Subject: Servos for our survey aircraft

We are a public flood and forest survey service and fly small unmanned aircraft. We need a digital brushless servo motor to move their control surfaces, 2,000 a year. Purchase is by open tender, so samples will be measured against the figures below, and the servo must fit the airframes we already have.

It comes up from beneath into a frame opening of 29.2 x 13.5 mm, and its horn is fitted afterwards. Two fixings, 35.6 mm apart, each need a 4.3 mm hole that opens outward through a 2.7 mm slot. The shaft stands 7.2 mm from the middle of the opening, towards the end where the lead leaves. There is 27 mm of depth under the frame and 20 mm above its underside, horn screw included. Mass may be 40 g at most. The shaft needs the common 25-tooth servo spline, 5.96 mm over the tips. Our pushrods end in 1 mm wire.

It must hold 0.167 N m without a break, which is about 1.5 kg at a horn hole 11.2 mm out, and 0.3 N m for one second. Unloaded at 7.4 V it turns 60° in 0.07 s. The supply lies between 6.0 and 8.4 V. Travel is 60° each way, and 180° by setting. Lost motion at the horn may be 0.5° when the load reverses. The servo must know its position at switch-on, and hours of small movements about neutral must not wear out its sensing.

Commands are pulses of 1,520 ± 600 µs, through a three-way plug of 2.54 mm pitch. The bay sees -40 to 70 °C, dust and spray. Our workshops change worn gears themselves and must not have to solder for it.

You are a precision machining shop. We understand that your finest gear hob is module 0.3, and that you cannot grind bores under 3 mm.

The designer's answer:

**What the frame leaves me**

The opening is 29.2 x 13.5 mm. I make the body 28.6 x 13.0, with a foot radius of 0.2 where the end walls rise from the tabs, so the radius clears the frame by 0.1 mm. With 0.8 mm side walls, the gear room is 11.4 mm wide and 25.8 long.

The load is 0.167 N m held and 0.3 N m for a second. At the 11.2 mm hole the peak is 0.3 / 0.0112 = 27 N of side pull, above the upper bearing. The speed is 60 / 0.07 = 857°/s, or 143 rpm.

**131 to 1 in an 11 mm room**

A motor that fits the width is 11 mm across and 15 long. I buy its wound six-slot stator (3.6 mN m/A, 2.9 ohm), its four-pole magnet and its bearings, and build the motor round them. At 18,700 rpm the winding generates 1,958 rad/s x 3.6 mV s = 7.05 V, just under 7.4 V. That speed and 143 rpm ask for a ratio of 131.

Three stages would have fewer losses. But if I fill the opening almost completely, the room is 11.7 mm wide and takes a wheel of 37 teeth at module 0.3. Against 8-tooth pinions that gives (37/8)³ = 99. The motor would have to give about a fifth more torque, so the copper would give off some 40 % more heat, and heat is already my tightest limit. I take four stages: 8/33, 10/33, 10/33 and 12/35.

In a row, their centre distances add up to 26.1 mm. With half the output wheel and half the motor at the ends, that is 37 mm. So I fold the train: gears 1 and 3 share one axis at x = -0.15, and gear 2 stands at 6.3, almost over the motor at 6.0. A small turret on the deck carries gear 2 above the motor pinion, and gear 1 slides in beneath it. Laying the motor down would save height, but it needs a crown or bevel pair, which my spur hobs cannot cut.

Pinions are shifted out by 0.4 module and wheels in by the same amount, which keeps the centre distances. The 8-tooth pinion would need 0.53 to be free of undercut, so it keeps a little.

At 0.3 N m the last mesh carries 0.3 / 0.00525 = 57 N on a face of 2.55 mm. That is 57 / (2.55 x 0.3) = 75 MPa, or about 225 with a form factor of 3. The output gear and third wheel are case-hardened 16MnCr5, and the second and third pinions are hardened 42CrMo4 with ground arbors. The first pinion and the two fast wheels have bores under 3 mm, which I cannot grind after hardening. They are cut from heat-treated 42CrMo4 bar and reamed. At the held torque I estimate 620 MPa on their flanks against 770 allowed for long life; the one-second peak brings about 830, which is above that, so how many peaks they bear has still to be worked out and tested.

**Bearings where there is no room**

The output shaft runs in a 6 x 10 x 2.5 ball bearing in the top cover and a flanged 3 x 6 x 2.5 in the deck, 12.2 mm apart between centres. The pull acts 19.4 mm above the lower one, so the upper one takes 27 x 19.4 / 12.2 = 43 N. The tooth force adds up to 46 N. Together that is 89 N, against roughly 200 N static for this size.

I would like ball bearings on the arbors too. The smallest that suits a 1.5 mm arbor is 4 mm outside, and beside the upper output bearing it would leave 0.05 mm of wall. Bronze bushes of 2.5 mm leave 0.8 mm. Pressing closes their bores, so they are reamed in place.

**The case carries load and heat**

Held torque needs 0.167 / (131 x 0.65 x 0.0036) = 0.545 A, which puts 0.545² x 2.9 = 0.9 W into the copper. A plastic case would keep that in. The case is 6061-T6, milled and black anodised. Die casting would need draft in an already narrow room, and every bearing seat would still be machined; at 2,000 a year I mill from the block. In the middle case, and again in the top cover, all gear seats come from one set-up.

The motor is bonded into a round pocket. Saw grooves on three sides add about 125 mm² of surface, some 5 % of the side walls. They leave only 0.4 mm between groove and pocket.

The tabs belong to the top cover, which also holds the upper bearing, so most of the horn load reaches the frame without crossing a seam. Four M1.6 x 24 screws come up from below and reach 3.9 mm into that cover. They are made to order in this length.

**Knowing the angle**

A potentiometer wears exactly where the surfaces dither. Counting the motor's Hall steps costs no space but says nothing at switch-on. So a 2.9 mm ring magnet turns under the shaft, over a 12-bit angle chip (360 / 4096 = 0.09°). A brass holder keeps it off the steel, and it passes through the 3 mm bearing bore, so the shaft still lifts out. No wire crosses the joint, so the shaft is free to turn 180° each way. There is no end stop: the controller limits travel.

**Boards, leads and spray**

The main board lies across the bottom, and a soft pad takes its bridge's heat into the bottom cover. A four-core lead with a keyed plug joins the encoder board. The supply lead carries a moulded TPU boot, trapped in the end wall, which takes a pull into the case. An O-ring 6 x 0.8 seals the shaft at 15 % squeeze. Ordinary NBR stiffens below about -30 °C, so it must become a low-temperature grade. The seams get sealant, and the boards are lacquered.

The horn is moulded in PA6-GF30 and held by an M2.5 screw.

**Putting it together and taking it apart**

Bushes, lower bearing and encoder board go into the middle case first. Motor, main board and lead are soldered up outside as one unit. The encoder plug goes in while the motor stands at the mouth of its pocket, and then the unit slides home from below. Gear 1 slides under the turret into its nest, followed by gear 2, gear 3 and the output shaft. The top cover, bottom cover, screws and horn close it. For a gear change, the horn and four screws come off, the top cover lifts, and the gears come out in reverse order.

**Against the tender**

- Opening, fixings, shaft position and spline: met, with 28.6 x 13.0 mm in 29.2 x 13.5, 4.3 mm holes 35.6 apart with 2.7 mm slots, 7.2 mm towards the lead, and 25 teeth over 5.96 mm.
- Depth under the frame: met, 24.2 mm of 27, with screw heads that stand 0.2 mm proud.
- Height above the frame's underside: met, 18.1 mm of 20.
- Mass: 30 to 36 g by estimate against 40; to be weighed.
- 1.5 kg at 11.2 mm: 1.5 x 9.81 x 0.0112 = 0.165 N m, within the held torque.
- Pushrods: met, the horn's holes are 1.2 mm for the 1 mm wire.
- Held torque from -40 to 70 °C: missed at the hot end. The controller reduces current once the main board reaches 80 °C, which leaves 10 K at 70 °C. I expect continuous torque up to about 50 °C in still air, and a limited time above. With the same 30 K of rise the board reaches 100 °C in a 70 °C bay, so it needs parts and a limit above that; whether the coils stay below 105 °C has to be worked out.
- Peak torque: met by calculation for the motor, but open for the fast gears' flanks, while the main board is below 80 °C and the coils below 105 °C. Even if the gears' efficiency is only 0.56, the 1.3 A limit gives 1.3 x 0.0036 x 131 x 0.56 = 0.34 N m for one second; above those temperatures the current is cut back, and the peak is missed until the board is changed and the coils are shown to stay below 105 °C.
- Speed: 0.07 s by calculation at full speed, with no margin; to be tested. Starting and stopping come on top, so from a standstill it is missed by a little. The stator needs fewer turns; how many has to be worked out.
- Supply of 6.0 to 8.4 V, pulses and plug: provided for; to be tested.
- Travel and wear-free sensing: met. No stop or wire limits the 60° or 180°, and the magnet touches nothing, 1.6 mm above its board.
- Position at switch-on: met for 60° each way. With 180° set, the two ends of travel are the same angle to the sensor, so it cannot tell them apart there. The controller therefore stores on which side the horn last passed 90°, which holds unless it is turned while off. That stays open: it takes a second sensor on gear 3, or a setting just short of 180°, which the buyer has still to be asked about.
- Lost motion: missed under load. The teeth give 0.30° as hobbed, about 0.24° after hardening, and the bushes 0.16°. A reversing load shifts the shaft in its bearings by up to 0.18°, so I expect 0.58° against 0.5°. Bushes must be reamed closer and arbors sorted to them for half the play, which gives 0.24 + 0.08 + 0.18 = 0.50°; spare gears then come in sizes. That leaves nothing for seats a little too far apart: 0.01 mm each, as their tolerance allows, adds 0.02 x 0.73 / 5.25 rad = 0.16°, so output gears must be matched to the measured seats. Such close arbors may also bind if the cover sits to one side: both to be tested.
- Cold: over 60 K the aluminium closes the last mesh by about 0.004 mm of the 0.016 it had as hobbed. I estimate that one train in a hundred will have a tight spot at -40 °C, and more with the closer bushes; to be tested. Every servo is turned through at -40 °C before delivery and after a gear change, for which the workshops need a cold box, and gets another gear if it sticks.
- Dust and spray: to be tested. The seams have no gasket, and I claim no rating.
- Gear change without soldering: met for gears 1 to 3 and the output gear; a new output shaft needs its neutral angle stored again. Missed for the motor pinion, which is cut on the rotor shaft and goes with the soldered and bonded motor. I offer the middle case as a spare, with motor, boards and lead fitted, in the same bush sizes and with seats that suit the same output gear; the workshop moves the gears over, repeats the cold run and stores neutral again. Whether the buyer accepts that is not yet known.
- 2,000 a year: the processes are chosen for it; capacity is not yet planned.

**Not yet in the model below**

- The boards are drawn without their electronic parts, such as the angle chip and the bridge.
- Release waits for: the hotter board, the coils' temperature, the stator with fewer turns, the number of peaks that the fast gears bear, the choice for 180° of travel, the cold-proof seal, the matched output gears, the closer bushes with their sorted arbors, and the lost motion and free running measured with them, at -40 °C too.

design.py (build123d, millimetres) builds the pieces and their assembly, and ends with product, the parts list, where each made piece names the folder of its shop programs. Its other words: bodies: what moves as one, the first standing still; joins: how the copies of a body hold; joints: a tree, each at 0 in the pose drawn; couples: gears, screws, belts and cables; cables: drawn only; order: each copy with the way it comes from, and how far; show: about six seconds of the product at work; stands: false if it is held, hung or bolted down; mounted: what a wall, door or bench holds; yearly: how many are made in a year; spec: the ratings, loads, sizes and flows of such a product; drives: what moves each axis; tools: tool points with their payload; tolerances: datums, sizes and fits that matter, by piece. Part 1 of 2:

FILE: design.py
"""Brushless industrial servo 7.4 V, 0.167 N m, four spur stages in a three-part aluminium case.

X runs from the cable end to the motor end. The three case parts share one origin, the middle of the base;
every round piece stands on its own axis.
"""
import math

from build123d import *


# ---- Case, outside
LENGTH, WIDTH, HEIGHT, CORNER_R = 28.6, 13.0, 32.6, 0.9
LOWER_SEAM, DECK, SEAM_BREAK = 1.8, 21.1, 0.1
STEP_X, STEP_Z, STEP_CHAMFER, TOP_CHAMFER = 11.0, 29.5, 1.2, 0.45
TAB_SPAN, TAB_Z, TAB_T, TAB_R, TAB_CHAMFER, TAB_ROOT = 41.2, 22.4, 1.6, 1.0, 0.2, 1.7
MOUNT_PITCH, MOUNT_D, MOUNT_SLOT = 35.6, 4.3, 2.7
OUTPUT_X = -7.2
BOSS_D, BOSS_Z, BOSS_CHAMFER, CROWN_D, CROWN_Z, SHAFT_HOLE_D = 12.0, 34.4, 0.4, 8.5, 34.7, 6.2
BLEND = 0.2  # at the foot of the boss, of the step and of the walls over the tabs
LABEL_X, LABEL_L, LABEL_W, LABEL_R, LABEL_DEPTH = 4.2, 5.7, 10.0, 1.1, 0.2
GROOVES, GROOVE_Z, GROOVE_W, GROOVE_PITCH, GROOVE_DEPTH, GROOVE_SAW_D = 4, 6.1, 2.5, 3.5, 0.6, 20.0
GROOVE_X, SIDE_GROOVE_FLAT, END_GROOVE_FLAT = 6.4, 5.2, 2.0
RELIEF_L, RELIEF_W, RELIEF_H, RELIEF_R, BASE_CHAMFER = 3.1, 3.2, 1.0, 1.6, 0.3
SCREW_INSET, SCREW_D, SCREW_PITCH, SCREW_L, SCREW_HOLE_D, SCREW_HEAD_D, SCREW_HEAD_H = 1.5, 1.6, 0.35, 24.0, 1.8, 2.8, 1.2
SCREW_PLACES = [(a * (LENGTH / 2 - SCREW_INSET), b * (WIDTH / 2 - SCREW_INSET)) for a, b in ((1, 1), (-1, 1), (-1, -1), (1, -1))]
STAND = SCREW_HEAD_H - RELIEF_H  # the screw heads stand proud of the base

# ---- Gearing, 131 : 1
MODULE = 0.3
PRESSURE_ANGLE, SHIFT, TOPPING = 20, 0.4, 0.04  # pinions are shifted out and topped, wheels shifted in
SLOW_BACKLASH, FAST_BACKLASH = 0.005, 0.012  # taken off the teeth of the last two stages' pinions, and of each gear in the first two but the motor pinion
THIRD_WHEEL_BACKLASH, OUTPUT_BACKLASH = 0.015, 0.011  # these wheels grow in the quench, and the case shrinks on them in the cold
MOTOR_BACKLASH = 0.04  # the motor's pocket and the arbor's seat come from two set-ups
MOTOR_TEETH, FAST_TEETH, WHEEL_TEETH, THIRD_TEETH, OUTPUT_TEETH = 8, 10, 33, 12, 35
RATIO = WHEEL_TEETH / MOTOR_TEETH * (WHEEL_TEETH / FAST_TEETH) ** 2 * OUTPUT_TEETH / THIRD_TEETH
ARBOR_X = OUTPUT_X + MODULE * (OUTPUT_TEETH + THIRD_TEETH) / 2  # gears 1 and 3
GEAR2_X = ARBOR_X + MODULE * (WHEEL_TEETH + FAST_TEETH) / 2
MOTOR_X = ARBOR_X + MODULE * (WHEEL_TEETH + MOTOR_TEETH) / 2
RUNNING_BORE, RUNNING_PLAY, GLUE_PLAY, END_PLAY, LEAD_IN, WHEEL_LEAD_IN = 1.5, 0.008, 0.03, 0.1, 0.15, 0.05
PRESS, BUSH_PRESS, SEAT_PRESS = 0.012, 0.016, 0.01  # interference of hubs, bushes and outer rings
RING_SLIP = 0.008  # the inner rings slide on, so that no force passes through the balls and their raceways keep their size
GEAR_PLAY, STACK_PLAY = 0.1, 0.05  # along the arbors: under the cover's bushes, and between gears 1 and 3
ARBOR_D = RUNNING_BORE - RUNNING_PLAY
BUSH_D, BUSH_L, BUSH_FLANGE_D, BUSH_FLANGE_T, BUSH_SEAT_DEPTH, BUSH_LEAD_IN = 2.5, 1.1, 3.2, 0.25, 1.25, 0.1
HUB_RELIEF_D, HUB_RELIEF_L, THRUST_LAND = 1.6, 1.4, 0.1
FAST_WHEEL_W, FAST_HUB_D, FIRST_PINION_W, SECOND_PINION_W = 1.2, 2.4, 3.1, 2.2  # gears 1 and 2 share their wheel
THIRD_WHEEL_W, THIRD_HUB_D, THIRD_PINION_W, OUTPUT_W = 1.7, 3.0, 2.95, 2.55
TURRET_D, TURRET_Z, WINDOW_H, NEST_D, PINION_ROOM_D = 7.0, 24.1, 1.9, 10.5, 4.0
NEST_START_X, NEST_START_D = -1.85, 8.6  # where the cutter for the nest goes down, clear of the turret
GEAR1_Z = DECK + BUSH_FLANGE_T
GEAR2_Z = TURRET_Z + BUSH_FLANGE_T
GEAR3_Z = GEAR1_Z + FAST_WHEEL_W + FIRST_PINION_W + THRUST_LAND + STACK_PLAY
GEAR_TOP = GEAR3_Z + THIRD_WHEEL_W + THIRD_PINION_W
LOW_CEILING, HIGH_CEILING = 28.5, GEAR_TOP + GEAR_PLAY + BUSH_FLANGE_T

# ---- Ball bearings: bore, outside, width, and the flange's diameter and thickness
UPPER_BEARING, LOWER_BEARING = (6.0, 10.0, 2.5), (3.0, 6.0, 2.5, 7.2, 0.6)  # MR106, MF63ZZ
FRONT_BEARING, REAR_BEARING = (1.5, 4.0, 2.0, 5.0, 0.6), (1.5, 4.0, 1.2, 5.0, 0.4)  # F681XZZ, F681X
FLANGE_ROOM = 0.2  # on the diameter

# ---- Output shaft, its seal and its sensor below the spline
UPPER_BEARING_Z, LOWER_BEARING_Z = HIGH_CEILING, DECK - LOWER_BEARING[2]
SEAL_CORD, SEAL_POCKET_D, SEAL_POCKET_H = 0.8, 7.35, 1.0  # O-ring 6 x 0.8, squeezed 15 %
OUTPUT_GEAR_Z, SHAFT_END_Z, STEM_D, COLLAR_D = 27.75, 18.2, 3.5, 6.8
SPLINE_TEETH, SPLINE_D, SPLINE_ROOT_D, SPLINE_APEX_D, SHAFT_TOP, SPLINE_CHAMFER = 25, 5.96, 5.4, 6.04, 38.7, 0.35  # 25T servo spline, vee teeth
NECK_D, NECK_Z, SPLINE_Z = 5.3, CROWN_Z + LEAD_IN, 35.25  # the broach runs out in a neck over the crown
HORN_SCREW_D, HORN_SCREW_PITCH, HORN_SCREW_L, HORN_HEAD_D, HORN_HEAD_H, SHAFT_THREAD_L = 2.5, 0.45, 6.0, 5.4, 1.8, 5.5
SENSOR_MAGNET_D, SENSOR_MAGNET_BORE, SENSOR_MAGNET_T = 2.9, 1.0, 2.0  # it passes through the lower bearing, so that the output gear lifts out
HOLDER_T, HOLDER_STEM_L, HOLDER_PIN_L, HOLDER_HOLE_D, HOLDER_HOLE_L = 1.6, 3.0, 1.6, 1.5, 6.0  # the air stays in the far end of the hole
HOLDER_Z = SHAFT_END_Z - HOLDER_T

# ---- Horn
HORN_ANGLE, HORN_SCREW_ANGLE, HUB_D, HUB_Z, ARM_TOP, ARM_T = -2, -20, 8.5, 35.4, 40.0, 1.5
ARM_HOLES, ARM_HOLE_D, ARM_TIP_R, ARM_TAPER, ARM_FILLET = (6.2, 8.7, 11.2), 1.2, 2.0, 8, 1.2
RIM_D, RIM_BORE, RIM_H, RIB_W, RIB_L, HORN_HOLE_D, HORN_SEAT_H = 7.4, 6.4, 0.8, 0.5, 0.9, 2.7, 0.3
SOCKET_PLAY, SOCKET_BORE, SOCKET_LEAD, HUB_DRAFT, HUB_FILLET = 0.02, 5.5, 0.4, 1, 0.4
GRIP_RIBS, GRIP_PRESS, GRIP_L = 5, 0.04, 1.6  # every fifth rib is tight at its inner end: a thumb pushes the horn on, and it stays

# ---- Motor, 11 x 15, six slots and four poles, heights from the underside of its end cap
MOTOR_D, MOTOR_L, MOTOR_Z, CAN_BORE, CAN_SHOULDER_D, CAN_FRONT_T, NOSE_D, NOSE_L, NOSE_ROOM = 11.0, 15.0, 4.2, 10.2, 9.2, 0.7, 5.2, 0.7, 0.2
MOTOR_RPM, CAP_T, CAP_FLANGE_T, MOTOR_LEAD_IN, MOUTH_LEAD_IN, BOND_PLAY = 18700, 1.3, 0.4, 0.3, 0.15, 0.02
STATOR_TEETH, STATOR_BORE, YOKE_BORE, TOOTH_W, SHOE_T, SLOT_OPENING, STACK_L, STACK_TOP = 6, 5.4, 8.7, 1.3, 0.3, 0.8, 8.75, 12.9
COIL_BORE, COIL_D, COIL_T, COIL_GAP, TERMINAL_RING_T = 6.1, 8.6, 1.0, 0.3, 0.3
ROTOR_D, ROTOR_L, SPACER_D, SPACER_L = 5.0, 10.0, 2.1, 0.6
POLES, POLE_R = 4, 1.8  # each pole's face is crowned
ROTOR_SHAFT_Z, ROTOR_COLLAR_D, MOTOR_PINION_Z, MOTOR_PINION_W = -0.1, 1.85, 16.7, 1.85
STACK_Z = STACK_TOP - STACK_L
FRONT_BEARING_Z = MOTOR_L - CAN_FRONT_T - FRONT_BEARING[4]
ROTOR_Z = FRONT_BEARING_Z - SPACER_L - ROTOR_L
TERMINAL_R, TERMINAL_D, TERMINAL_POINT, TAIL = 3.9, 0.5, 0.2, 0.3
CAP_HOLE_D, FUNNEL_D, TERMINAL_HOLE_D = 0.6, 1.2, 0.7
PHASE_ANGLES, HALL_ANGLES = (0, 30, 60), (96, 118, 140, 216, 238, 336)  # uneven, so that cap and boards go on one way only
HALL_BOARD_D, HALL_BOARD_BORE = 10.0, 2.2

# ---- Case, inside
ROOM_L, ROOM_W, ROOM_R, SPIGOT_PLAY, SPIGOT_H = 25.8, 11.4, 2.1, 0.04, 0.6
FLOOR_T, LIP_H, WELL_L, WELL_W, WELL_R = 1.05, 0.2, 23.0, 10.0, 4.0
BOARD_T, BOARD_PLAY, MAIN_BOARD_Z, SENSOR_BOARD_Z = 0.8, 0.15, 2.2, 12.2
BAY_X, CHAMBER_X, CHAMBER_Z, PASSAGE_W, PASSAGE_Z, HIGH_ROOM_X = -0.3, -4.1, 18.5, 9.4, 4.6, 10.0
CASE_THREAD_L, BOARD_THREAD_L, BOARD_SCREW_L = 4.6, 3.8, 4.0
BOARD_SCREW_PLACES = [(-2.5, 3.0), (-2.5, -3.0)]
PAD_L, PAD_W, PAD_T, PAD_R, PAD_X = 9.0, 8.0, 1.5, 2.0, 5.5

# ---- Encoder lead, four cores of 32 AWG, with its JST SUR plug and socket
LINK_CORES, LINK_D, LINK_BEND_R, LINK_Y, LINK_LOOP_Y, LINK_PITCH, LINK_HOLE_D = 4, 0.4, 1.8, 3.65, -5.0, 1.27, 0.5
SOCKET_PLACE, SOCKET_SIZE, SOCKET_FLOOR, LINK_PLUG_PITCH = (-5.6, 3.2), (5.4, 2.0, 1.75), 0.4, 0.8
LINK_PLUG_SIZE, LINK_KEY, LINK_LOCK = (4.0, 1.2, 1.9), 0.3, 0.03

# ---- Boot, lead and plug
LEAD_Z, WIRE_D, CORE_PITCH, LEAD_WEB = 4.1, 1.3, 1.35, 0.6
BOOT_FLANGE, BOOT_FLANGE_T, BOOT_FLANGE_R, BOOT_L = (6.6, 4.5), 1.2, 0.9, 6.3
BOOT_ROOT, BOOT_TIP, BOOT_R = (5.4, 3.4), (4.8, 2.2), 0.5
NOTCH_W, NOTCH_Z, BOOT_WALL, BOOT_INNER_T, BOOT_INNER_W, BOOT_INNER_Z = 5.2, 5.3, 0.9, 0.8, 6.6, 6.3
BOOT_ROOM_L, BOOT_ROOM_W, BOOT_ROOM_R = 4.0, 7.2, 1.1
BOOT_SQUEEZE = 0.2  # the bottom cover presses the neck into its notch
MAIN_BOARD_END = -LENGTH / 2 + BOOT_WALL + BOOT_INNER_T + 0.2
LEAD_HOLE_X, LEAD_HOLE_D = -10.7, 0.7  # the cores end in plated holes
PLUG_X, PLUG_L, PLUG_W, PLUG_H, PLUG_PITCH = -56.0, 14.0, 7.9, 2.6, 2.54  # servo J plug; the 300 lead is drawn short
CONTACT_L, CONTACT_W, CONTACT_PIN, PLUG_WALL, PLUG_KEY = 10.0, 1.7, 0.64, 0.8, 0.8

ON_BASE = (Align.CENTER, Align.CENTER, Align.MIN)
HANGING = (Align.CENTER, Align.CENTER, Align.MAX)
FROM_LEFT = (Align.MIN, Align.CENTER)


def polar(radius, degrees):
    return radius * math.cos(math.radians(degrees)), radius * math.sin(math.radians(degrees))


def level(z):
    return Plane.XY.offset(z)


def top_edges(part):
    return part.faces().sort_by(Axis.Z)[-1].outer_wire().edges()


def bottom_edges(part):
    return part.faces().sort_by(Axis.Z)[0].outer_wire().edges()


def turned(*points):
    """Half section of a round piece from (diameter, z) points, ready to revolve about Z."""
    with BuildSketch(Plane.XZ, mode=Mode.PRIVATE) as section:
        with BuildLine():
            Polyline(*[(d / 2, z) for d, z in points], close=True)
        make_face()
    return section.sketch


def bore_at(x, y, section):
    """The room of an upright bore of that section."""
    with BuildPart(mode=Mode.PRIVATE) as bore:
        revolve(section, Axis.Z)
    return Pos(x, y) * bore.part


def seat_section(d, mouth, floor, lead=LEAD_IN):
    """A flat-bottomed seat with a lead-in at its mouth."""
    return turned((0, mouth), (d + 2 * lead, mouth), (d, mouth + math.copysign(lead, floor - mouth)), (d, floor), (0, floor))


def tapped_section(d, pitch, mouth, depth):
    """A blind thread at its major diameter, with the core hole two pitches deeper; depth is signed."""
    way, core = math.copysign(1, depth), d - pitch
    end = mouth + depth + way * 2 * pitch
    return turned((0, mouth), (d, mouth), (d, mouth + depth), (core, mouth + depth), (core, end), (0, end + way * 0.18 * core))


def tip_diameter(teeth, shift):
    return MODULE * (teeth + 2 + 2 * shift) - (2 * TOPPING if shift > 0 else 0)


def gear_outline(teeth, shift, backlash):
    """Involute spur gear with a tooth on +X."""
    angle, pitch_r = math.radians(PRESSURE_ANGLE), MODULE * teeth / 2
    base_r, root_r, tip_r = pitch_r * math.cos(angle), pitch_r - MODULE * (1.25 - shift), tip_diameter(teeth, shift) / 2
    thickness = MODULE * (math.pi / 2 + 2 * shift * math.tan(angle)) - backlash

    def flank(r, side):
        roll = math.acos(min(1, base_r / r))
        return polar(r, side * math.degrees(thickness / (2 * pitch_r) + math.tan(angle) - angle - math.tan(roll) + roll))

    radii = (base_r, (base_r + tip_r) / 2, tip_r)
    with BuildSketch(mode=Mode.PRIVATE) as tooth:
        with BuildLine():
            for side in (1, -1):
                Line(flank(root_r - MODULE, side), flank(base_r, side))
                ThreePointArc(*[flank(r, side) for r in radii])
            ThreePointArc(flank(tip_r, 1), (tip_r, 0), flank(tip_r, -1))
            Line(flank(root_r - MODULE, 1), flank(root_r - MODULE, -1))
        make_face()
    with BuildSketch(mode=Mode.PRIVATE) as gear:
        Circle(root_r)
        with PolarLocations(0, teeth):
            add(tooth.sketch)
    return gear.sketch


def vee_points(grow=0.0):
    """Roots and apexes of the 25T serration in turn, from a root on +X; grow is on the diameter."""
    return [polar(((SPLINE_APEX_D if k % 2 else SPLINE_ROOT_D) + grow) / 2, k * 180 / SPLINE_TEETH) for k in range(2 * SPLINE_TEETH)]


def lead_outline():
    """Section of the flat three-core lead."""
    with BuildSketch(mode=Mode.PRIVATE) as outline:
        with GridLocations(CORE_PITCH, 0, 3, 1):
            Circle(WIRE_D / 2)
        Rectangle(2 * CORE_PITCH, LEAD_WEB)
    return outline.sketch


def body_outline(end=LENGTH / 2):
    with BuildSketch(mode=Mode.PRIVATE) as outline:
        with Locations((-LENGTH / 2, 0)):
            RectangleRounded(LENGTH / 2 + end, WIDTH, CORNER_R, align=FROM_LEFT)
    return outline.sketch


def room_outline(end=None, inset=0.0):
    """The room inside the case, round at both ends, or cut off at x = end with milled corners."""
    with BuildSketch(mode=Mode.PRIVATE) as outline:
        SlotOverall(ROOM_L - 2 * inset, ROOM_W - 2 * inset)
        if end is not None:
            with Locations((end - inset, 0)):
                Rectangle(ROOM_L, WIDTH, align=FROM_LEFT, mode=Mode.SUBTRACT)
            fillet(outline.vertices().group_by(Axis.X)[-1], ROOM_R - inset)
    return outline.sketch


def passage_outline():
    """Head room over the main board, between the bay and the motor."""
    with BuildSketch(mode=Mode.PRIVATE) as outline:
        with Locations(((OUTPUT_X + MOTOR_X) / 2, 0)):
            SlotCenterToCenter(MOTOR_X - OUTPUT_X, PASSAGE_W)
    return outline.sketch


def boot_room_outline():
    with BuildSketch(mode=Mode.PRIVATE) as outline:
        with Locations((-LENGTH / 2 + BOOT_WALL, 0)):
            RectangleRounded(BOOT_ROOM_L, BOOT_ROOM_W, BOOT_ROOM_R, align=FROM_LEFT)
    return outline.sketch


def label_outline():
    with BuildSketch(mode=Mode.PRIVATE) as outline:
        with Locations((LABEL_X, 0)):
            RectangleRounded(LABEL_L, LABEL_W, LABEL_R)
    return outline.sketch


def well_outline():
    with BuildSketch(mode=Mode.PRIVATE) as outline:
        RectangleRounded(WELL_L, WELL_W, WELL_R)
    return outline.sketch


def tab_outline():
    with BuildSketch(mode=Mode.PRIVATE) as outline:
        RectangleRounded(TAB_SPAN, WIDTH, TAB_R)
        with PolarLocations(MOUNT_PITCH / 2, 2):
            Circle(MOUNT_D / 2, mode=Mode.SUBTRACT)
            Rectangle(TAB_SPAN, MOUNT_SLOT, align=FROM_LEFT, mode=Mode.SUBTRACT)
    return outline.sketch


def spigot_outline():
    """The raised deck that centres the top cover and backs the seam all round."""
    return room_outline(inset=SPIGOT_PLAY / 2)


def lip_outline():
    """The lip of the bottom cover, cut back at the boot."""
    with BuildSketch(mode=Mode.PRIVATE) as outline:
        add(room_outline(inset=SPIGOT_PLAY))
        with Locations((MAIN_BOARD_END, 0)):
            Rectangle(LENGTH, WIDTH, align=FROM_LEFT, mode=Mode.INTERSECT)
    return outline.sketch


def blended_wall(outline, z):
    """The foot of a wall that rises from z, with its blend, cut off at the flanks."""
    with BuildPart(mode=Mode.PRIVATE) as foot:
        with Locations((0, 0, z)):
            Box(TAB_SPAN, 2 * WIDTH, BLEND, align=HANGING)
        extrude(level(z) * outline, 2 * BLEND)
        fillet(foot.faces().filter_by(Plane.XY).sort_by(Axis.Z)[1].inner_wires()[0].edges(), BLEND)
        with Locations((0, 0, z)):
            Box(TAB_SPAN, WIDTH, 2 * BLEND, align=ON_BASE, mode=Mode.INTERSECT)
    return foot.part


def make_top_cover():
    with BuildPart() as tab_ends:
        extrude(level(TAB_Z) * tab_outline(), TAB_T)
        chamfer(top_edges(tab_ends), TAB_CHAMFER)
    with BuildPart() as boss:
        foot_d = BOSS_D + 4 * BLEND
        revolve(turned((0, HEIGHT - 1), (foot_d, HEIGHT - 1), (foot_d, HEIGHT), (BOSS_D, HEIGHT), (BOSS_D, BOSS_Z - BOSS_CHAMFER),
                       (BOSS_D - 2 * BOSS_CHAMFER, BOSS_Z), (CROWN_D, BOSS_Z), (CROWN_D, CROWN_Z - SEAM_BREAK), (CROWN_D - 2 * SEAM_BREAK, CROWN_Z), (0, CROWN_Z)), Axis.Z)
        fillet(boss.edges().filter_by(GeomType.CIRCLE).filter_by_position(Axis.Z, HEIGHT, HEIGHT).sort_by(SortBy.RADIUS)[0], BLEND)
        Box(LENGTH, WIDTH - 2 * TOP_CHAMFER, CROWN_Z, align=ON_BASE, mode=Mode.INTERSECT)
    with BuildPart() as step_foot:
        add(blended_wall(body_outline(STEP_X), STEP_Z))
        split(bisect_by=Plane.YZ)
    with BuildPart() as cover:
        extrude(level(DECK) * body_outline(), STEP_Z - DECK)
        chamfer(bottom_edges(cover), SEAM_BREAK)
        with BuildSketch(Plane.XZ):
            with Locations((LENGTH / 2, STEP_Z)):
                RegularPolygon(STEP_CHAMFER, 4)
        extrude(amount=WIDTH, both=True, mode=Mode.SUBTRACT)
        extrude(level(STEP_Z) * body_outline(STEP_X), HEIGHT - STEP_Z)
        chamfer(top_edges(cover), TOP_CHAMFER)
        add(tab_ends.part)
        with BuildSketch(level(TAB_Z)):  # the tabs' chamfer stops short of the wall
            Rectangle(LENGTH + 2 * TAB_ROOT, WIDTH)
            with PolarLocations(MOUNT_PITCH / 2, 2):
                Circle(MOUNT_D / 2 + TAB_CHAMFER, mode=Mode.SUBTRACT)
        extrude(amount=TAB_T)
        add(blended_wall(body_outline(), TAB_Z + TAB_T))
        add(step_foot.part)
        with Locations((OUTPUT_X, 0)):
            add(boss.part)
        extrude(level(HEIGHT) * label_outline(), -LABEL_DEPTH, mode=Mode.SUBTRACT)
        # gear room, bearing seat, seal pocket, bush seats and threads
        extrude(level(DECK) * room_outline(), LOW_CEILING - DECK, mode=Mode.SUBTRACT)
        chamfer(cover.faces().sort_by(Axis.Z)[0].inner_wires()[0].edges(), LEAD_IN)
        extrude(level(LOW_CEILING) * room_outline(HIGH_ROOM_X), HIGH_CEILING - LOW_CEILING, mode=Mode.SUBTRACT)
        seat_top = UPPER_BEARING_Z + UPPER_BEARING[2]
        add(bore_at(OUTPUT_X, 0, seat_section(UPPER_BEARING[1] - SEAT_PRESS, HIGH_CEILING, seat_top)), mode=Mode.SUBTRACT)
        with Locations((OUTPUT_X, 0, seat_top)):
            Cylinder(SEAL_POCKET_D / 2, SEAL_POCKET_H, align=ON_BASE, mode=Mode.SUBTRACT)
            Cylinder(SHAFT_HOLE_D / 2, CROWN_Z, align=ON_BASE, mode=Mode.SUBTRACT)
        for x in (ARBOR_X, GEAR2_X):
            add(bore_at(x, 0, seat_section(BUSH_D, HIGH_CEILING, HIGH_CEILING + BUSH_SEAT_DEPTH)), mode=Mode.SUBTRACT)
        for x, y in SCREW_PLACES:
            add(bore_at(x, y, tapped_section(SCREW_D, SCREW_PITCH, DECK, CASE_THREAD_L)), mode=Mode.SUBTRACT)
    return cover.part


def make_middle_case():
    with BuildPart() as case:
        extrude(level(LOWER_SEAM) * body_outline(), DECK - LOWER_SEAM)
        chamfer(top_edges(case) + bottom_edges(case), SEAM_BREAK)
        stand_off = GROOVE_SAW_D / 2 - GROOVE_DEPTH
        with BuildSketch(*[level(GROOVE_Z + k * GROOVE_PITCH) for k in range(GROOVES)]):
            with Locations((GROOVE_X, WIDTH / 2 + stand_off), (GROOVE_X, -WIDTH / 2 - stand_off)):
                SlotCenterToCenter(SIDE_GROOVE_FLAT, GROOVE_SAW_D)
            with Locations((LENGTH / 2 + stand_off, 0)):
                SlotCenterToCenter(END_GROOVE_FLAT, GROOVE_SAW_D, rotation=90)
        extrude(amount=GROOVE_W, mode=Mode.SUBTRACT)
        # deck: spigot, the nest that holds gear 1 until its arbor comes, and the turret that carries gear 2 over the motor pinion
        extrude(level(DECK) * spigot_outline(), SPIGOT_H)
        with Locations((MOTOR_X, 0, DECK)):
            Cylinder(TURRET_D / 2, TURRET_Z - DECK, align=ON_BASE)
        with Locations((ARBOR_X, 0, DECK)):
            Cylinder(NEST_D / 2, WINDOW_H, align=ON_BASE, mode=Mode.SUBTRACT)
        with Locations((NEST_START_X, 0, DECK)):
            Cylinder(NEST_START_D / 2, SPIGOT_H, align=ON_BASE, mode=Mode.SUBTRACT)
        add(bore_at(GEAR2_X, 0, seat_section(BUSH_D, TURRET_Z, DECK + WINDOW_H)), mode=Mode.SUBTRACT)
        add(bore_at(ARBOR_X, 0, seat_section(BUSH_D, DECK, DECK - BUSH_SEAT_DEPTH)), mode=Mode.SUBTRACT)
        flange_z = DECK - LOWER_BEARING[4]
        with Locations((OUTPUT_X, 0, flange_z)):
            Cylinder((LOWER_BEARING[3] + FLANGE_ROOM) / 2, WINDOW_H, align=ON_BASE, mode=Mode.SUBTRACT)
        add(bore_at(OUTPUT_X, 0, seat_section(LOWER_BEARING[1] - SEAT_PRESS, flange_z, CHAMBER_Z)), mode=Mode.SUBTRACT)
        # from below: board recess, electronics bay, sensor chamber and motor pocket
        ledge = MAIN_BOARD_Z + BOARD_T
        for outline, top in ((room_outline(), ledge), (passage_outline(), PASSAGE_Z), (room_outline(BAY_X), SENSOR_BOARD_Z + BOARD_T), (room_outline(CHAMBER_X), CHAMBER_Z)):
            extrude(level(LOWER_SEAM) * outline, top - LOWER_SEAM, mode=Mode.SUBTRACT)
        with Locations((MOTOR_X, 0, ledge)):
            Cylinder(MOTOR_D / 2, MOTOR_Z + MOTOR_L - ledge, align=ON_BASE, mode=Mode.SUBTRACT)
            Cylinder((NOSE_D + NOSE_ROOM) / 2, MOTOR_Z + MOTOR_L + NOSE_L + NOSE_ROOM - ledge, align=ON_BASE, mode=Mode.SUBTRACT)
            Cylinder(PINION_ROOM_D / 2, DECK + WINDOW_H - ledge, align=ON_BASE, mode=Mode.SUBTRACT)
        extrude(level(LOWER_SEAM) * boot_room_outline(), BOOT_INNER_Z + BOOT_SQUEEZE - LOWER_SEAM, mode=Mode.SUBTRACT)
        with Locations((-LENGTH / 2, 0, LOWER_SEAM)):
            Box(4 * BOOT_WALL, NOTCH_W, NOTCH_Z - LOWER_SEAM, align=ON_BASE, mode=Mode.SUBTRACT)
        for x, y in BOARD_SCREW_PLACES:
            add(bore_at(x, y, tapped_section(SCREW_D, SCREW_PITCH, SENSOR_BOARD_Z + BOARD_T, BOARD_THREAD_L)), mode=Mode.SUBTRACT)
        with Locations(*SCREW_PLACES):
            Hole(SCREW_HOLE_D / 2, HEIGHT)
    return case.part


def make_bottom_cover():
    with BuildPart() as cover:
        extrude(body_outline(), LOWER_SEAM)
        chamfer(bottom_edges(cover), BASE_CHAMFER)
        chamfer(top_edges(cover), SEAM_BREAK)
        with BuildSketch():
            with GridLocations(LENGTH, WIDTH, 2, 2):
                RectangleRounded(2 * RELIEF_L, 2 * RELIEF_W, RELIEF_R)
        extrude(amount=RELIEF_H, mode=Mode.SUBTRACT)
        extrude(level(LOWER_SEAM) * lip_outline(), LIP_H)
        extrude(level(FLOOR_T) * well_outline(), LOWER_SEAM, mode=Mode.SUBTRACT)  # for the thermal pad and the parts under the board
        with Locations(*SCREW_PLACES):
            Hole(SCREW_HOLE_D / 2, HEIGHT)
    return cover.part


def make_output_gear():
    """Shaft, gear and spline in one piece; its heights are those of the case. The ground upper seat runs on through the seal and the crown."""
    journal, seat = LOWER_BEARING[0] - RING_SLIP, UPPER_BEARING[0] - RING_SLIP
    collar_top = UPPER_BEARING_Z - END_PLAY
    with BuildPart() as spline:
        revolve(turned((0, SPLINE_Z), (SPLINE_D, SPLINE_Z), (SPLINE_D, SHAFT_TOP - SPLINE_CHAMFER), (SPLINE_D - 2 * SPLINE_CHAMFER, SHAFT_TOP), (0, SHAFT_TOP)), Axis.Z)
        with BuildSketch():
            Polygon(*vee_points(), align=None)
        extrude(amount=SHAFT_TOP, mode=Mode.INTERSECT)
    with BuildPart() as gear:
        revolve(turned((0, SHAFT_END_Z), (journal - 2 * LEAD_IN, SHAFT_END_Z), (journal, SHAFT_END_Z + 2 * LEAD_IN), (journal, DECK), (STEM_D, DECK),
                       (STEM_D, OUTPUT_GEAR_Z), (COLLAR_D, OUTPUT_GEAR_Z), (COLLAR_D, collar_top), (seat, collar_top), (seat, NECK_Z - 2 * LEAD_IN),
                       (seat - 2 * LEAD_IN, NECK_Z), (NECK_D, NECK_Z), (NECK_D, SPLINE_Z), (0, SPLINE_Z)), Axis.Z)
        extrude(level(OUTPUT_GEAR_Z) * gear_outline(OUTPUT_TEETH, -SHIFT, OUTPUT_BACKLASH), OUTPUT_W)
        add(spline.part)
        revolve(tapped_section(HORN_SCREW_D, HORN_SCREW_PITCH, SHAFT_TOP, -SHAFT_THREAD_L), Axis.Z, mode=Mode.SUBTRACT)
        revolve(seat_section(HORN_SCREW_D, SHAFT_TOP, SHAFT_TOP - 1, SPLINE_CHAMFER), Axis.Z, mode=Mode.SUBTRACT)
        revolve(seat_section(HOLDER_HOLE_D, SHAFT_END_Z, SHAFT_END_Z + HOLDER_HOLE_L), Axis.Z, mode=Mode.SUBTRACT)
    return gear.part


def make_seal():
    with BuildPart() as seal:
        Torus((UPPER_BEARING[0] + SEAL_CORD) / 2, SEAL_CORD / 2)
    return seal.part


def make_wheel(width, bore, backlash):
    with BuildPart() as wheel:
        extrude(gear_outline(WHEEL_TEETH, -SHIFT, backlash), width)
        revolve(seat_section(bore, width, 0, WHEEL_LEAD_IN), Axis.Z, mode=Mode.SUBTRACT)
    return wheel.part


def make_fast_wheel():
    return make_wheel(FAST_WHEEL_W, FAST_HUB_D, FAST_BACKLASH)


def make_third_wheel():
    return make_wheel(THIRD_WHEEL_W, THIRD_HUB_D, THIRD_WHEEL_BACKLASH)


def make_first_pinion():
    """It spins on the arbor of the third pinion, which rests on the land over its teeth. Its bore is relieved where the wheel squeezes the hub."""
    hub, top = FAST_HUB_D + PRESS, FAST_WHEEL_W + FIRST_PINION_W + THRUST_LAND
    with BuildPart() as pinion:
        revolve(turned((0, 0), (hub - LEAD_IN, 0), (hub, LEAD_IN), (hub, top), (0, top)), Axis.Z)
        extrude(level(FAST_WHEEL_W) * gear_outline(FAST_TEETH, SHIFT, FAST_BACKLASH), FIRST_PINION_W)
        revolve(seat_section(RUNNING_BORE, top, 0), Axis.Z, mode=Mode.SUBTRACT)
        Cylinder(HUB_RELIEF_D / 2, HUB_RELIEF_L, align=ON_BASE, mode=Mode.SUBTRACT)
    return pinion.part


def arbor_levels(gear_z, foot_z):
    """Lower end, upper shoulder and upper end of an arbor that stands in a bush at foot_z, from the underside of its hub."""
    return foot_z - BUSH_L + END_PLAY - gear_z, GEAR_TOP - gear_z, HIGH_CEILING + BUSH_L - END_PLAY - gear_z


def make_arbor_pinion(teeth, hub_d, wheel_w, pinion_w, levels):
    """A pinion cut on its own arbor, which turns in two bushes; its wheel is pressed on the hub, against the teeth."""
    hub, (low, shoulder, high) = hub_d + PRESS, levels
    with BuildPart() as pinion:
        revolve(turned((0, low), (ARBOR_D - 2 * LEAD_IN, low), (ARBOR_D, low + LEAD_IN), (ARBOR_D, 0), (hub - LEAD_IN, 0), (hub, LEAD_IN), (hub, shoulder),
                       (ARBOR_D, shoulder), (ARBOR_D, high - LEAD_IN), (ARBOR_D - 2 * LEAD_IN, high), (0, high)), Axis.Z)
        extrude(level(wheel_w) * gear_outline(teeth, SHIFT, SLOW_BACKLASH), pinion_w)
    return pinion.part


def make_second_pinion():
    return make_arbor_pinion(FAST_TEETH, FAST_HUB_D, FAST_WHEEL_W, SECOND_PINION_W, arbor_levels(GEAR2_Z, TURRET_Z))


def make_third_pinion():
    return make_arbor_pinion(THIRD_TEETH, THIRD_HUB_D, THIRD_WHEEL_W, THIRD_PINION_W, arbor_levels(GEAR3_Z, DECK))


def make_bush():
    """z = 0 is the face that seats; the flange above it takes the gear's thrust. The press fit closes its bore, which is therefore reamed to size last, in place."""
    body = BUSH_D + BUSH_PRESS
    with BuildPart() as bush:
        revolve(turned((0, -BUSH_L), (body - LEAD_IN, -BUSH_L), (body, LEAD_IN - BUSH_L), (body, 0), (BUSH_FLANGE_D, 0), (BUSH_FLANGE_D, BUSH_FLANGE_T), (0, BUSH_FLANGE_T)), Axis.Z)
        revolve(seat_section(RUNNING_BORE, BUSH_FLANGE_T, -BUSH_L, BUSH_LEAD_IN), Axis.Z, mode=Mode.SUBTRACT)
    return bush.part


def make_magnet_holder():
    """A brass pin that keeps the encoder's ring magnet away from the steel shaft; z = 0 is the shoulder for the magnet."""
    pin, stem, top = SENSOR_MAGNET_BORE - GLUE_PLAY, HOLDER_HOLE_D - GLUE_PLAY, HOLDER_T + HOLDER_STEM_L
    with BuildPart() as holder:
        revolve(turned((0, -HOLDER_PIN_L), (pin - 2 * LEAD_IN, -HOLDER_PIN_L), (pin, LEAD_IN - HOLDER_PIN_L), (pin, 0), (SENSOR_MAGNET_D, 0), (SENSOR_MAGNET_D, HOLDER_T),
                       (stem, HOLDER_T), (stem, top), (0, top)), Axis.Z)
    return holder.part


def make_sensor_magnet():
    with BuildPart() as magnet:
        add(make_ring(SENSOR_MAGNET_D, SENSOR_MAGNET_BORE, SENSOR_MAGNET_T))
        chamfer(bottom_edges(magnet) + top_edges(magnet), LEAD_IN)
    return magnet.part


def make_horn():
    """z = 0 is the top of the arms."""
    reach, seat, foot = ARM_HOLES[-1], SHAFT_TOP - ARM_TOP, HUB_Z - ARM_TOP
    tangent = polar(ARM_TIP_R, 90 - ARM_TAPER)
    root_half = tangent[1] + (reach + tangent[0]) * math.tan(math.radians(ARM_TAPER))
    loose, tight, step = vee_points(SOCKET_PLAY), vee_points(-GRIP_PRESS), 2 * SPLINE_TEETH // GRIP_RIBS
    grip = [tight[k] if (k + 1) % step < 3 else loose[k] for k in range(len(loose))]
    with BuildPart() as rib:
        with BuildSketch(Plane.XZ):
            Polygon((RIM_BORE / 2, 0), (RIM_D / 2 + RIB_L, 0), (RIM_BORE / 2, RIM_H), align=None)
        extrude(amount=RIB_W / 2, both=True)
    with BuildPart() as horn:
        with BuildSketch() as arms:
            with PolarLocations(0, 4):
                Polygon((0, -root_half), (reach + tangent[0], -tangent[1]), (reach + tangent[0], tangent[1]), (0, root_half), align=None)
            fillet(arms.vertices().sort_by_distance((0, 0, 0))[:4], ARM_FILLET)
            with PolarLocations(reach, 4):
                Circle(ARM_TIP_R)
            for radius in ARM_HOLES:
                with PolarLocations(radius, 4):
                    Circle(ARM_HOLE_D / 2, mode=Mode.SUBTRACT)
        extrude(amount=-ARM_T)
        with BuildSketch(level(-ARM_T)):
            Circle(HUB_D / 2)
        extrude(amount=-foot - ARM_T, dir=(0, 0, -1), taper=HUB_DRAFT)
        fillet([edge for edge in horn.edges().filter_by(GeomType.CIRCLE) if math.isclose(edge.radius, HUB_D / 2)], HUB_FILLET)
        Cylinder(RIM_D / 2, RIM_H, align=ON_BASE)
        with PolarLocations(0, 4, start_angle=45):
            add(rib.part)
        with Locations((0, 0, HORN_SEAT_H)):
            Cylinder(RIM_BORE / 2, RIM_H, align=ON_BASE, mode=Mode.SUBTRACT)
        for points, start, end in ((loose, foot, seat - GRIP_L), (grip, seat - GRIP_L, seat)):  # 25T socket
            with BuildSketch(level(start)):
                Polygon(*points, align=None)
                Circle(SOCKET_BORE / 2)
            extrude(amount=end - start, mode=Mode.SUBTRACT)
        revolve(turned((0, foot), (SPLINE_APEX_D + LEAD_IN, foot), (SPLINE_ROOT_D, foot + SOCKET_LEAD), (0, foot + SOCKET_LEAD)), Axis.Z, mode=Mode.SUBTRACT)
        Cylinder(HORN_HOLE_D / 2, 2 * ARM_T, mode=Mode.SUBTRACT)
    return horn.part


def make_boot():
    """Moulded on to the lead, so that a pull goes through its inner flange into the case. x = 0 is the case's end wall, z = 0 the middle of the lead."""
    floor = LOWER_SEAM - LEAD_Z
    with BuildPart() as boot:
        with BuildSketch(Plane.YZ):
            RectangleRounded(*BOOT_FLANGE, BOOT_FLANGE_R)
        extrude(amount=-BOOT_FLANGE_T)
        fillet(boot.faces().sort_by(Axis.X)[0].edges(), BOOT_FLANGE_T / 4)
        with BuildSketch(Plane.YZ.offset(-BOOT_FLANGE_T)):
            RectangleRounded(*BOOT_ROOT, BOOT_R)
        with BuildSketch(Plane.YZ.offset(-BOOT_L)):
            RectangleRounded(*BOOT_TIP, BOOT_R)
        loft()
        with Locations((0, 0, floor)):  # neck and inner flange
            Box(BOOT_WALL, NOTCH_W, NOTCH_Z - LOWER_SEAM + BOOT_SQUEEZE, align=(Align.MIN, Align.CENTER, Align.MIN))
        with Locations((BOOT_WALL, 0, floor)):
            Box(BOOT_INNER_T, BOOT_INNER_W, BOOT_INNER_Z - LOWER_SEAM, align=(Align.MIN, Align.CENTER, Align.MIN))
        extrude(Plane.YZ * lead_outline(), BOOT_L, both=True, mode=Mode.SUBTRACT)
    return boot.part


def make_thermal_pad():
    with BuildPart() as pad:
        with BuildSketch():
            RectangleRounded(PAD_L, PAD_W, PAD_R)
        extrude(amount=PAD_T)
    return pad.part


def make_motor_can():
    """The stator stops on the step of the bore, and the front bearing's flange on the front wall."""
    outside, nose_top, wall = MOTOR_D - GLUE_PLAY, MOTOR_L + NOSE_L, MOTOR_L - CAN_FRONT_T
    with BuildPart() as can:
        revolve(turned((0, CAP_FLANGE_T), (outside, CAP_FLANGE_T), (outside, MOTOR_L - MOTOR_LEAD_IN), (outside - 2 * MOTOR_LEAD_IN, MOTOR_L), (NOSE_D, MOTOR_L),
                       (NOSE_D, nose_top - LEAD_IN), (NOSE_D - 2 * LEAD_IN, nose_top), (0, nose_top)), Axis.Z)
        revolve(seat_section(CAN_BORE, CAP_FLANGE_T, STACK_TOP, MOUTH_LEAD_IN), Axis.Z, mode=Mode.SUBTRACT)
        Cylinder(CAN_SHOULDER_D / 2, wall, align=ON_BASE, mode=Mode.SUBTRACT)
        revolve(seat_section(FRONT_BEARING[1] + BOND_PLAY, wall, nose_top, MOTOR_LEAD_IN), Axis.Z, mode=Mode.SUBTRACT)
    return can.part


def terminal_places(angles):
    return [polar(TERMINAL_R, a) for a in angles]


def make_motor_cap():
    """The stator's three pins run into its funnels and clock it, and with it the Hall latches."""
    spigot, flange, recess = CAN_BORE - GLUE_PLAY, MOTOR_D - 4 * GLUE_PLAY, REAR_BEARING[2] - REAR_BEARING[4]
    with BuildPart() as cap:
        revolve(turned((0, 0), (flange, 0), (flange, CAP_FLANGE_T), (spigot, CAP_FLANGE_T), (spigot, CAP_T - MOTOR_LEAD_IN), (spigot - 2 * LEAD_IN, CAP_T), (0, CAP_T)), Axis.Z)
        with Locations((0, 0, recess)):
            Cylinder((REAR_BEARING[3] + FLANGE_ROOM) / 2, CAP_T, align=ON_BASE, mode=Mode.SUBTRACT)
        revolve(seat_section(REAR_BEARING[1] - SEAT_PRESS, recess, 0, BUSH_LEAD_IN), Axis.Z, mode=Mode.SUBTRACT)
        with Locations(level(CAP_T)):
            with Locations(*terminal_places(HALL_ANGLES)):
                Hole(CAP_HOLE_D / 2, CAP_T)
            with Locations(*terminal_places(PHASE_ANGLES)):
                CounterSinkHole(CAP_HOLE_D / 2, FUNNEL_D / 2, CAP_T, 90)
    return cap.part


def make_ring(outside, bore, height):
    with BuildPart() as ring:
        with BuildSketch():
            Circle(outside / 2)
            Circle(bore / 2, mode=Mode.SUBTRACT)
        extrude(amount=height)
    return ring.part


def make_stator_stack():
    """Twenty-five laminations, drawn as the block into which they are bonded"""
    with BuildSketch() as slots:
        Circle(YOKE_BORE / 2)
        Circle(STATOR_BORE / 2 + SHOE_T, mode=Mode.SUBTRACT)
        with PolarLocations(0, STATOR_TEETH):
            Rectangle(CAN_BORE, TOOTH_W, align=FROM_LEFT, mode=Mode.SUBTRACT)
        Circle(STATOR_BORE / 2)
        with PolarLocations(0, STATOR_TEETH, start_angle=180 / STATOR_TEETH):
            Rectangle(COIL_BORE / 2, SLOT_OPENING, align=FROM_LEFT)
    with BuildPart() as stack:
        Cylinder((CAN_BORE - GLUE_PLAY) / 2, STACK_L, align=ON_BASE)
        extrude(slots.sketch, STACK_L, mode=Mode.SUBTRACT)
    return stack.part


def make_stator_winding():
    """Six tooth coils on a terminal ring, whose three stiff, pointed pins run down into the main board; z = 0 is the stack's underside."""
    foot = -COIL_T - TERMINAL_RING_T
    with BuildPart() as coil:
        with BuildSketch(Plane.YZ):
            with Locations((0, STACK_L / 2)):
                RectangleRounded(TOOTH_W + 2 * COIL_T, STACK_L + 2 * COIL_T, COIL_T)
                Rectangle(TOOTH_W, STACK_L, mode=Mode.SUBTRACT)
        extrude(amount=COIL_D / 2)
    with BuildPart() as winding:
        with PolarLocations(0, STATOR_TEETH):
            add(coil.part)
        with BuildSketch(level(foot)):
            Circle(COIL_D / 2)
            Circle(COIL_BORE / 2, mode=Mode.SUBTRACT)
            with PolarLocations(0, STATOR_TEETH, start_angle=180 / STATOR_TEETH):
                Rectangle(COIL_D, COIL_GAP, align=FROM_LEFT, mode=Mode.SUBTRACT)
        extrude(amount=MOTOR_L, mode=Mode.INTERSECT)
        with Locations((0, 0, foot)):
            add(make_ring(COIL_D, COIL_BORE, TERMINAL_RING_T))
        tip = MAIN_BOARD_Z - TAIL - MOTOR_Z - STACK_Z
        with Locations(*[(x, y, tip) for x, y in terminal_places(PHASE_ANGLES)]):
            add(make_pin(TERMINAL_D, -COIL_T - tip, TERMINAL_POINT))
    return winding.part


def make_rotor_magnet():
    """The air gap widens toward the joints of the segments, so that the rotor does not cog on the slots."""
    with BuildPart() as magnet:
        with BuildSketch():
            with PolarLocations(ROTOR_D / 2 - POLE_R, POLES):
                Circle(POLE_R)
            Circle((FRONT_BEARING[0] + BOND_PLAY) / 2, mode=Mode.SUBTRACT)
        extrude(amount=ROTOR_L)
    return magnet.part


def make_rotor_spacer():
    return make_ring(SPACER_D, FRONT_BEARING[0], SPACER_L)

def make_rotor_shaft():
    """The motor pinion is cut on it. Front bearing, spacer and magnet stop against its collar; its tail floats in the rear bearing, so that no length can clamp the balls."""
    journal, shoulder, top = FRONT_BEARING[0] - RING_SLIP, FRONT_BEARING_Z + FRONT_BEARING[2], MOTOR_PINION_Z + MOTOR_PINION_W
    with BuildPart() as shaft:
        revolve(turned((0, ROTOR_SHAFT_Z), (journal - 2 * MOTOR_LEAD_IN, ROTOR_SHAFT_Z), (journal, ROTOR_SHAFT_Z + MOTOR_LEAD_IN), (journal, shoulder),
                       (ROTOR_COLLAR_D, shoulder), (ROTOR_COLLAR_D, top), (0, top)), Axis.Z)
        extrude(level(MOTOR_PINION_Z) * gear_outline(MOTOR_TEETH, SHIFT, MOTOR_BACKLASH), MOTOR_PINION_W)
    return shaft.part


def make_pin(d, length, lead):
    with BuildPart() as pin:
        Cylinder(d / 2, length, align=ON_BASE)
        chamfer(pin.edges().filter_by(GeomType.CIRCLE), lead)
    return pin.part


def ball_track(bore, outside, width, play=0.0):
    with BuildPart(mode=Mode.PRIVATE) as track:
        with Locations((0, 0, width / 2)):
            Torus((bore + outside) / 4, (outside - bore) / 6 + play)
    return track.part


def make_inner_ring(bore, outside, width, *flange):
    with BuildPart() as ring:
        add(make_ring(bore + (outside - bore) / 4, bore, width))
        add(ball_track(bore, outside, width, BOND_PLAY), mode=Mode.SUBTRACT)
    return ring.part


def make_outer_ring(bore, outside, width, flange_d=0, flange_t=0):
    """With its balls, cage and shields, drawn as one ring that stands back from both faces; a flange is at the top"""
    race = (outside - bore) / 4
    with BuildPart() as ring:
        add(make_ring(outside, outside - race, width))
        with Locations((0, 0, width / 10)):
            add(make_ring(outside - race, bore + race + 2 * GLUE_PLAY, 0.8 * width))
        add(ball_track(bore, outside, width))
        if flange_d:
            with Locations((0, 0, width - flange_t)):
                add(make_ring(flange_d, outside, flange_t))
    return ring.part


def link_places():
    return [(OUTPUT_X + (k - (LINK_CORES - 1) / 2) * LINK_PITCH, LINK_Y) for k in range(LINK_CORES)]


def lead_places():
    return [(LEAD_HOLE_X, side * CORE_PITCH) for side in (1, 0, -1)]


def main_board_outline():
    with BuildSketch(mode=Mode.PRIVATE) as outline:
        add(room_outline(inset=BOARD_PLAY))
        with Locations((MAIN_BOARD_END, 0)):
            Rectangle(LENGTH, WIDTH, align=FROM_LEFT, mode=Mode.INTERSECT)
    return outline.sketch


def make_main_board():
    with BuildPart() as board:
        extrude(main_board_outline(), BOARD_T)
        with Locations(*[(MOTOR_X + x, y) for x, y in terminal_places([*PHASE_ANGLES, *HALL_ANGLES])]):
            Hole(TERMINAL_HOLE_D / 2, BOARD_T)
        with Locations(*lead_places()):
            Hole(LEAD_HOLE_D / 2, BOARD_T)
    return board.part


def make_sensor_board():
    with BuildPart() as board:
        extrude(room_outline(BAY_X, BOARD_PLAY), BOARD_T)
        with Locations(*BOARD_SCREW_PLACES):
            Hole(SCREW_HOLE_D / 2, BOARD_T)
        with Locations(*link_places()):
            Hole(LINK_HOLE_D / 2, BOARD_T)
    return board.part


def make_hall_board():
    with BuildPart() as board:
        add(make_ring(HALL_BOARD_D, HALL_BOARD_BORE, BOARD_T))
        with Locations(*terminal_places(HALL_ANGLES)):
            Hole(TERMINAL_HOLE_D / 2, BOARD_T)
        with Locations(*terminal_places(PHASE_ANGLES)):  # the stator's pins pass clear
            Hole(FUNNEL_D / 2, BOARD_T)
    return board.part


def link_plug_outline():
    with BuildSketch(mode=Mode.PRIVATE) as outline:
        Rectangle(*LINK_PLUG_SIZE[:2])
        with Locations((-LINK_PLUG_SIZE[0] / 2, 0)):  # the key
            Rectangle(2 * LINK_KEY, LINK_PLUG_SIZE[1] / 2, align=(Align.CENTER, Align.MIN))
    return outline.sketch


def make_link_socket():
    with BuildPart() as socket:
        Box(*SOCKET_SIZE, align=ON_BASE)
        extrude(level(SOCKET_FLOOR) * link_plug_outline(), SOCKET_SIZE[2], mode=Mode.SUBTRACT)
    return socket.part


def make_link_plug():
    with BuildPart() as plug:
        extrude(link_plug_outline(), LINK_PLUG_SIZE[2])
        chamfer(bottom_edges(plug), BUSH_LEAD_IN)
        with Locations((0, 0, SOCKET_FLOOR)):  # the friction lock
            Box(LINK_PLUG_SIZE[0] / 2, LINK_PLUG_SIZE[1] + 2 * LINK_LOCK, SOCKET_FLOOR * 2, align=ON_BASE)
    return plug.part


def make_cross_screw(d, length, head_d, head_h):
    """Pan head with a cross recess; z = 0 is the face that bears."""
    with BuildPart() as recess:
        with BuildSketch(Plane.XZ, Plane.YZ):
            Polygon((-0.16 * head_d, 0.15 * head_h), (0.16 * head_d, 0.15 * head_h), (0.35 * head_d, head_h), (-0.35 * head_d, head_h), align=None)
        extrude(amount=0.09 * head_d, both=True)
        with BuildSketch(level(0.15 * head_h)):
            RegularPolygon(0.14 * head_d, 4)
        with BuildSketch(level(head_h)):
            RegularPolygon(0.28 * head_d, 4)
        loft()
    with BuildPart() as screw:
        Cylinder(head_d / 2, head_h, align=ON_BASE)
        fillet(top_edges(screw), 0.45 * head_h)
        Cylinder(d / 2, length, align=HANGING)
        chamfer(bottom_edges(screw), d / 8)
        add(recess.part, mode=Mode.SUBTRACT)
    return screw.part


def make_plug_housing():
    """x = 0 is the end where the lead goes in."""
    with BuildPart() as housing:
        Box(PLUG_L, PLUG_W, PLUG_H, align=(Align.MAX, Align.CENTER, Align.MIN))
        with Locations((-PLUG_L, PLUG_W / 2, 0)):  # the key on the signal side
            Box(PLUG_L / 2, PLUG_KEY, PLUG_KEY, align=Align.MIN)
        with BuildSketch(Plane.YZ):
            with Locations((0, PLUG_H / 2)), GridLocations(PLUG_PITCH, 0, 3, 1):
                Rectangle(CONTACT_W, CONTACT_W)
        extrude(amount=PLUG_WALL - PLUG_L, mode=Mode.SUBTRACT)
        with BuildSketch(Plane.YZ):
            with Locations((0, PLUG_H / 2)), GridLocations(PLUG_PITCH, 0, 3, 1):
                Rectangle(CONTACT_PIN + TAIL, CONTACT_PIN + TAIL)
        extrude(amount=-PLUG_L, mode=Mode.SUBTRACT)
    return housing.part


def make_plug_contact():
    with BuildPart() as contact:
        with BuildSketch(Plane.YZ):
            Rectangle(CONTACT_W, CONTACT_W)
            Rectangle(2 * CONTACT_PIN, 2 * CONTACT_PIN, mode=Mode.SUBTRACT)
        extrude(amount=CONTACT_L)
    return contact.part


def at(x, z, turn=0, y=0, flip=False):
    """A place in the case, which stands on its screw heads."""
    return Location((x, y, z + STAND), (180 if flip else 0, 0, turn))


def in_motor(z, turn=0, flip=False):
    return at(MOTOR_X, MOTOR_Z + z, turn, flip=flip)


if __name__ == "__main__":
    bush, fast_wheel = make_bush(), make_fast_wheel()
    front_bearing_place = in_motor(FRONT_BEARING_Z + FRONT_BEARING[2], flip=True)
    case_screw = make_cross_screw(SCREW_D, SCREW_L, SCREW_HEAD_D, SCREW_HEAD_H)
    board_screw = make_cross_screw(SCREW_D, BOARD_SCREW_L, 3.2, 1.3)  # ISO 7045
    hall_pin = make_pin(TERMINAL_D, MOTOR_Z + CAP_T + BOARD_T - MAIN_BOARD_Z + 2 * TAIL, TERMINAL_POINT)
    contact = make_plug_contact()
    assembly = Compound(children=[
        at(0, 0) * make_middle_case(),  # Middle case-1
        at(0, 0) * make_top_cover(),  # Top cover-1
        at(0, 0) * make_bottom_cover(),  # Bottom cover-1
        *[at(x, RELIEF_H, y=y, flip=True) * case_screw for x, y in SCREW_PLACES],  # Case screw
        at(OUTPUT_X, 0, HORN_ANGLE) * make_output_gear(),  # Output gear-1
        at(OUTPUT_X, ARM_TOP, HORN_ANGLE) * make_horn(),  # Horn-1
        at(OUTPUT_X, ARM_TOP + HORN_SEAT_H, HORN_SCREW_ANGLE) * make_cross_screw(HORN_SCREW_D, HORN_SCREW_L, HORN_HEAD_D, HORN_HEAD_H),  # Horn screw-1
        at(OUTPUT_X, UPPER_BEARING_Z + UPPER_BEARING[2] + SEAL_POCKET_H - SEAL_CORD / 2) * make_seal(),  # Shaft seal-1
        at(OUTPUT_X, UPPER_BEARING_Z) * make_inner_ring(*UPPER_BEARING),  # Upper bearing inner ring-1
        at(OUTPUT_X, UPPER_BEARING_Z) * make_outer_ring(*UPPER_BEARING),  # Upper bearing outer ring-1
        at(OUTPUT_X, LOWER_BEARING_Z) * make_inner_ring(*LOWER_BEARING),  # Lower bearing inner ring-1
        at(OUTPUT_X, LOWER_BEARING_Z) * make_outer_ring(*LOWER_BEARING),  # Lower bearing outer ring-1
        at(OUTPUT_X, HOLDER_Z) * make_magnet_holder(),  # Magnet holder-1
        at(OUTPUT_X, HOLDER_Z - SENSOR_MAGNET_T) * make_sensor_magnet(),  # Encoder magnet-1
        at(ARBOR_X, GEAR3_Z, 180 / THIRD_TEETH - HORN_ANGLE * OUTPUT_TEETH / THIRD_TEETH) * make_third_pinion(),  # Third pinion-1
        at(ARBOR_X, GEAR3_Z) * make_third_wheel(),  # Third wheel-1
        at(GEAR2_X, GEAR2_Z, 180 / FAST_TEETH) * make_second_pinion(),  # Second pinion-1
        at(ARBOR_X, GEAR1_Z) * make_first_pinion(),  # First pinion-1
        at(ARBOR_X, GEAR1_Z) * fast_wheel,  # Fast wheel-1
        at(GEAR2_X, GEAR2_Z) * fast_wheel,  # Fast wheel-2
        at(ARBOR_X, DECK) * bush,  # Bush-1
        at(GEAR2_X, TURRET_Z) * bush,  # Bush-2
        *[at(x, HIGH_CEILING, flip=True) * bush for x in (ARBOR_X, GEAR2_X)],  # Bush
        in_motor(0) * make_motor_can(),  # Motor can-1
        in_motor(0) * make_motor_cap(),  # Motor cap-1
        in_motor(STACK_Z) * make_stator_stack(),  # Stator stack-1
        in_motor(STACK_Z) * make_stator_winding(),  # Stator winding-1
        in_motor(0, 180 / MOTOR_TEETH) * make_rotor_shaft(),  # Rotor shaft-1
        in_motor(ROTOR_Z + ROTOR_L) * make_rotor_spacer(),  # Rotor spacer-1
        in_motor(ROTOR_Z) * make_rotor_magnet(),  # Rotor magnet-1
        front_bearing_place * make_inner_ring(*FRONT_BEARING),  # Front motor bearing inner ring-1
        front_bearing_place * make_outer_ring(*FRONT_BEARING),  # Front motor bearing outer ring-1
        in_motor(0) * make_inner_ring(*REAR_BEARING),  # Rear motor bearing inner ring-1
        in_motor(0) * make_outer_ring(*REAR_BEARING),  # Rear motor bearing outer ring-1
        in_motor(CAP_T) * make_hall_board(),  # Hall board-1
        *[at(MOTOR_X + x, MAIN_BOARD_Z - TAIL, y=y) * hall_pin for x, y in terminal_places(HALL_ANGLES)],  # Hall pin
        at(0, MAIN_BOARD_Z) * make_main_board(),  # Main board-1
        at(0, SENSOR_BOARD_Z) * make_sensor_board(),  # Encoder board-1
        at(SOCKET_PLACE[0], MAIN_BOARD_Z + BOARD_T, y=SOCKET_PLACE[1]) * make_link_socket(),  # Encoder socket-1
        at(SOCKET_PLACE[0], MAIN_BOARD_Z + BOARD_T + SOCKET_FLOOR, y=SOCKET_PLACE[1]) * make_link_plug(),  # Encoder plug-1
        *[at(x, SENSOR_BOARD_Z, y=y, flip=True) * board_screw for x, y in BOARD_SCREW_PLACES],  # Board screw
        at(PAD_X, FLOOR_T) * make_thermal_pad(),  # Thermal pad-1
        at(-LENGTH / 2, LEAD_Z) * make_boot(),  # Cable boot-1
        Location((PLUG_X, 0, 0)) * make_plug_housing(),  # Plug housing-1
        *[Location((PLUG_X - PLUG_L + PLUG_WALL, k * PLUG_PITCH, PLUG_H / 2)) * contact for k in (1, 0, -1)],  # Plug contact
    ])

UP, DOWN, OUT = [0, 0, 1], [0, 0, -1], [-1, 0, 0]
HALL_PINS = [f"Hall pin-{k + 1}" for k in range(len(HALL_ANGLES))]
CONTACTS = [f"Plug contact-{k + 1}" for k in range(3)]
ALUMINIUM = {"material": "aluminium 6061-T6", "finish": "#404042 anodised aluminium"}  # black
STATOR = "frameless brushless motor stator 10.2 x 5.4 x 8.75, six slots, three phases, 7.4 V, 3.6 mN m/A, 2.9 ohm, class 155, with terminal pins"
PLUG = "servo plug J, 3 crimp contacts at 2.54, 3 A, keyed, on a flat lead of 3 x 26 AWG"


def put(copies, way, travel):
    return {"put": copies if isinstance(copies, list) else [copies], "from": way, "travel": travel}


def rings(name):
    return [f"{name} bearing inner ring-1", f"{name} bearing outer ring-1"]
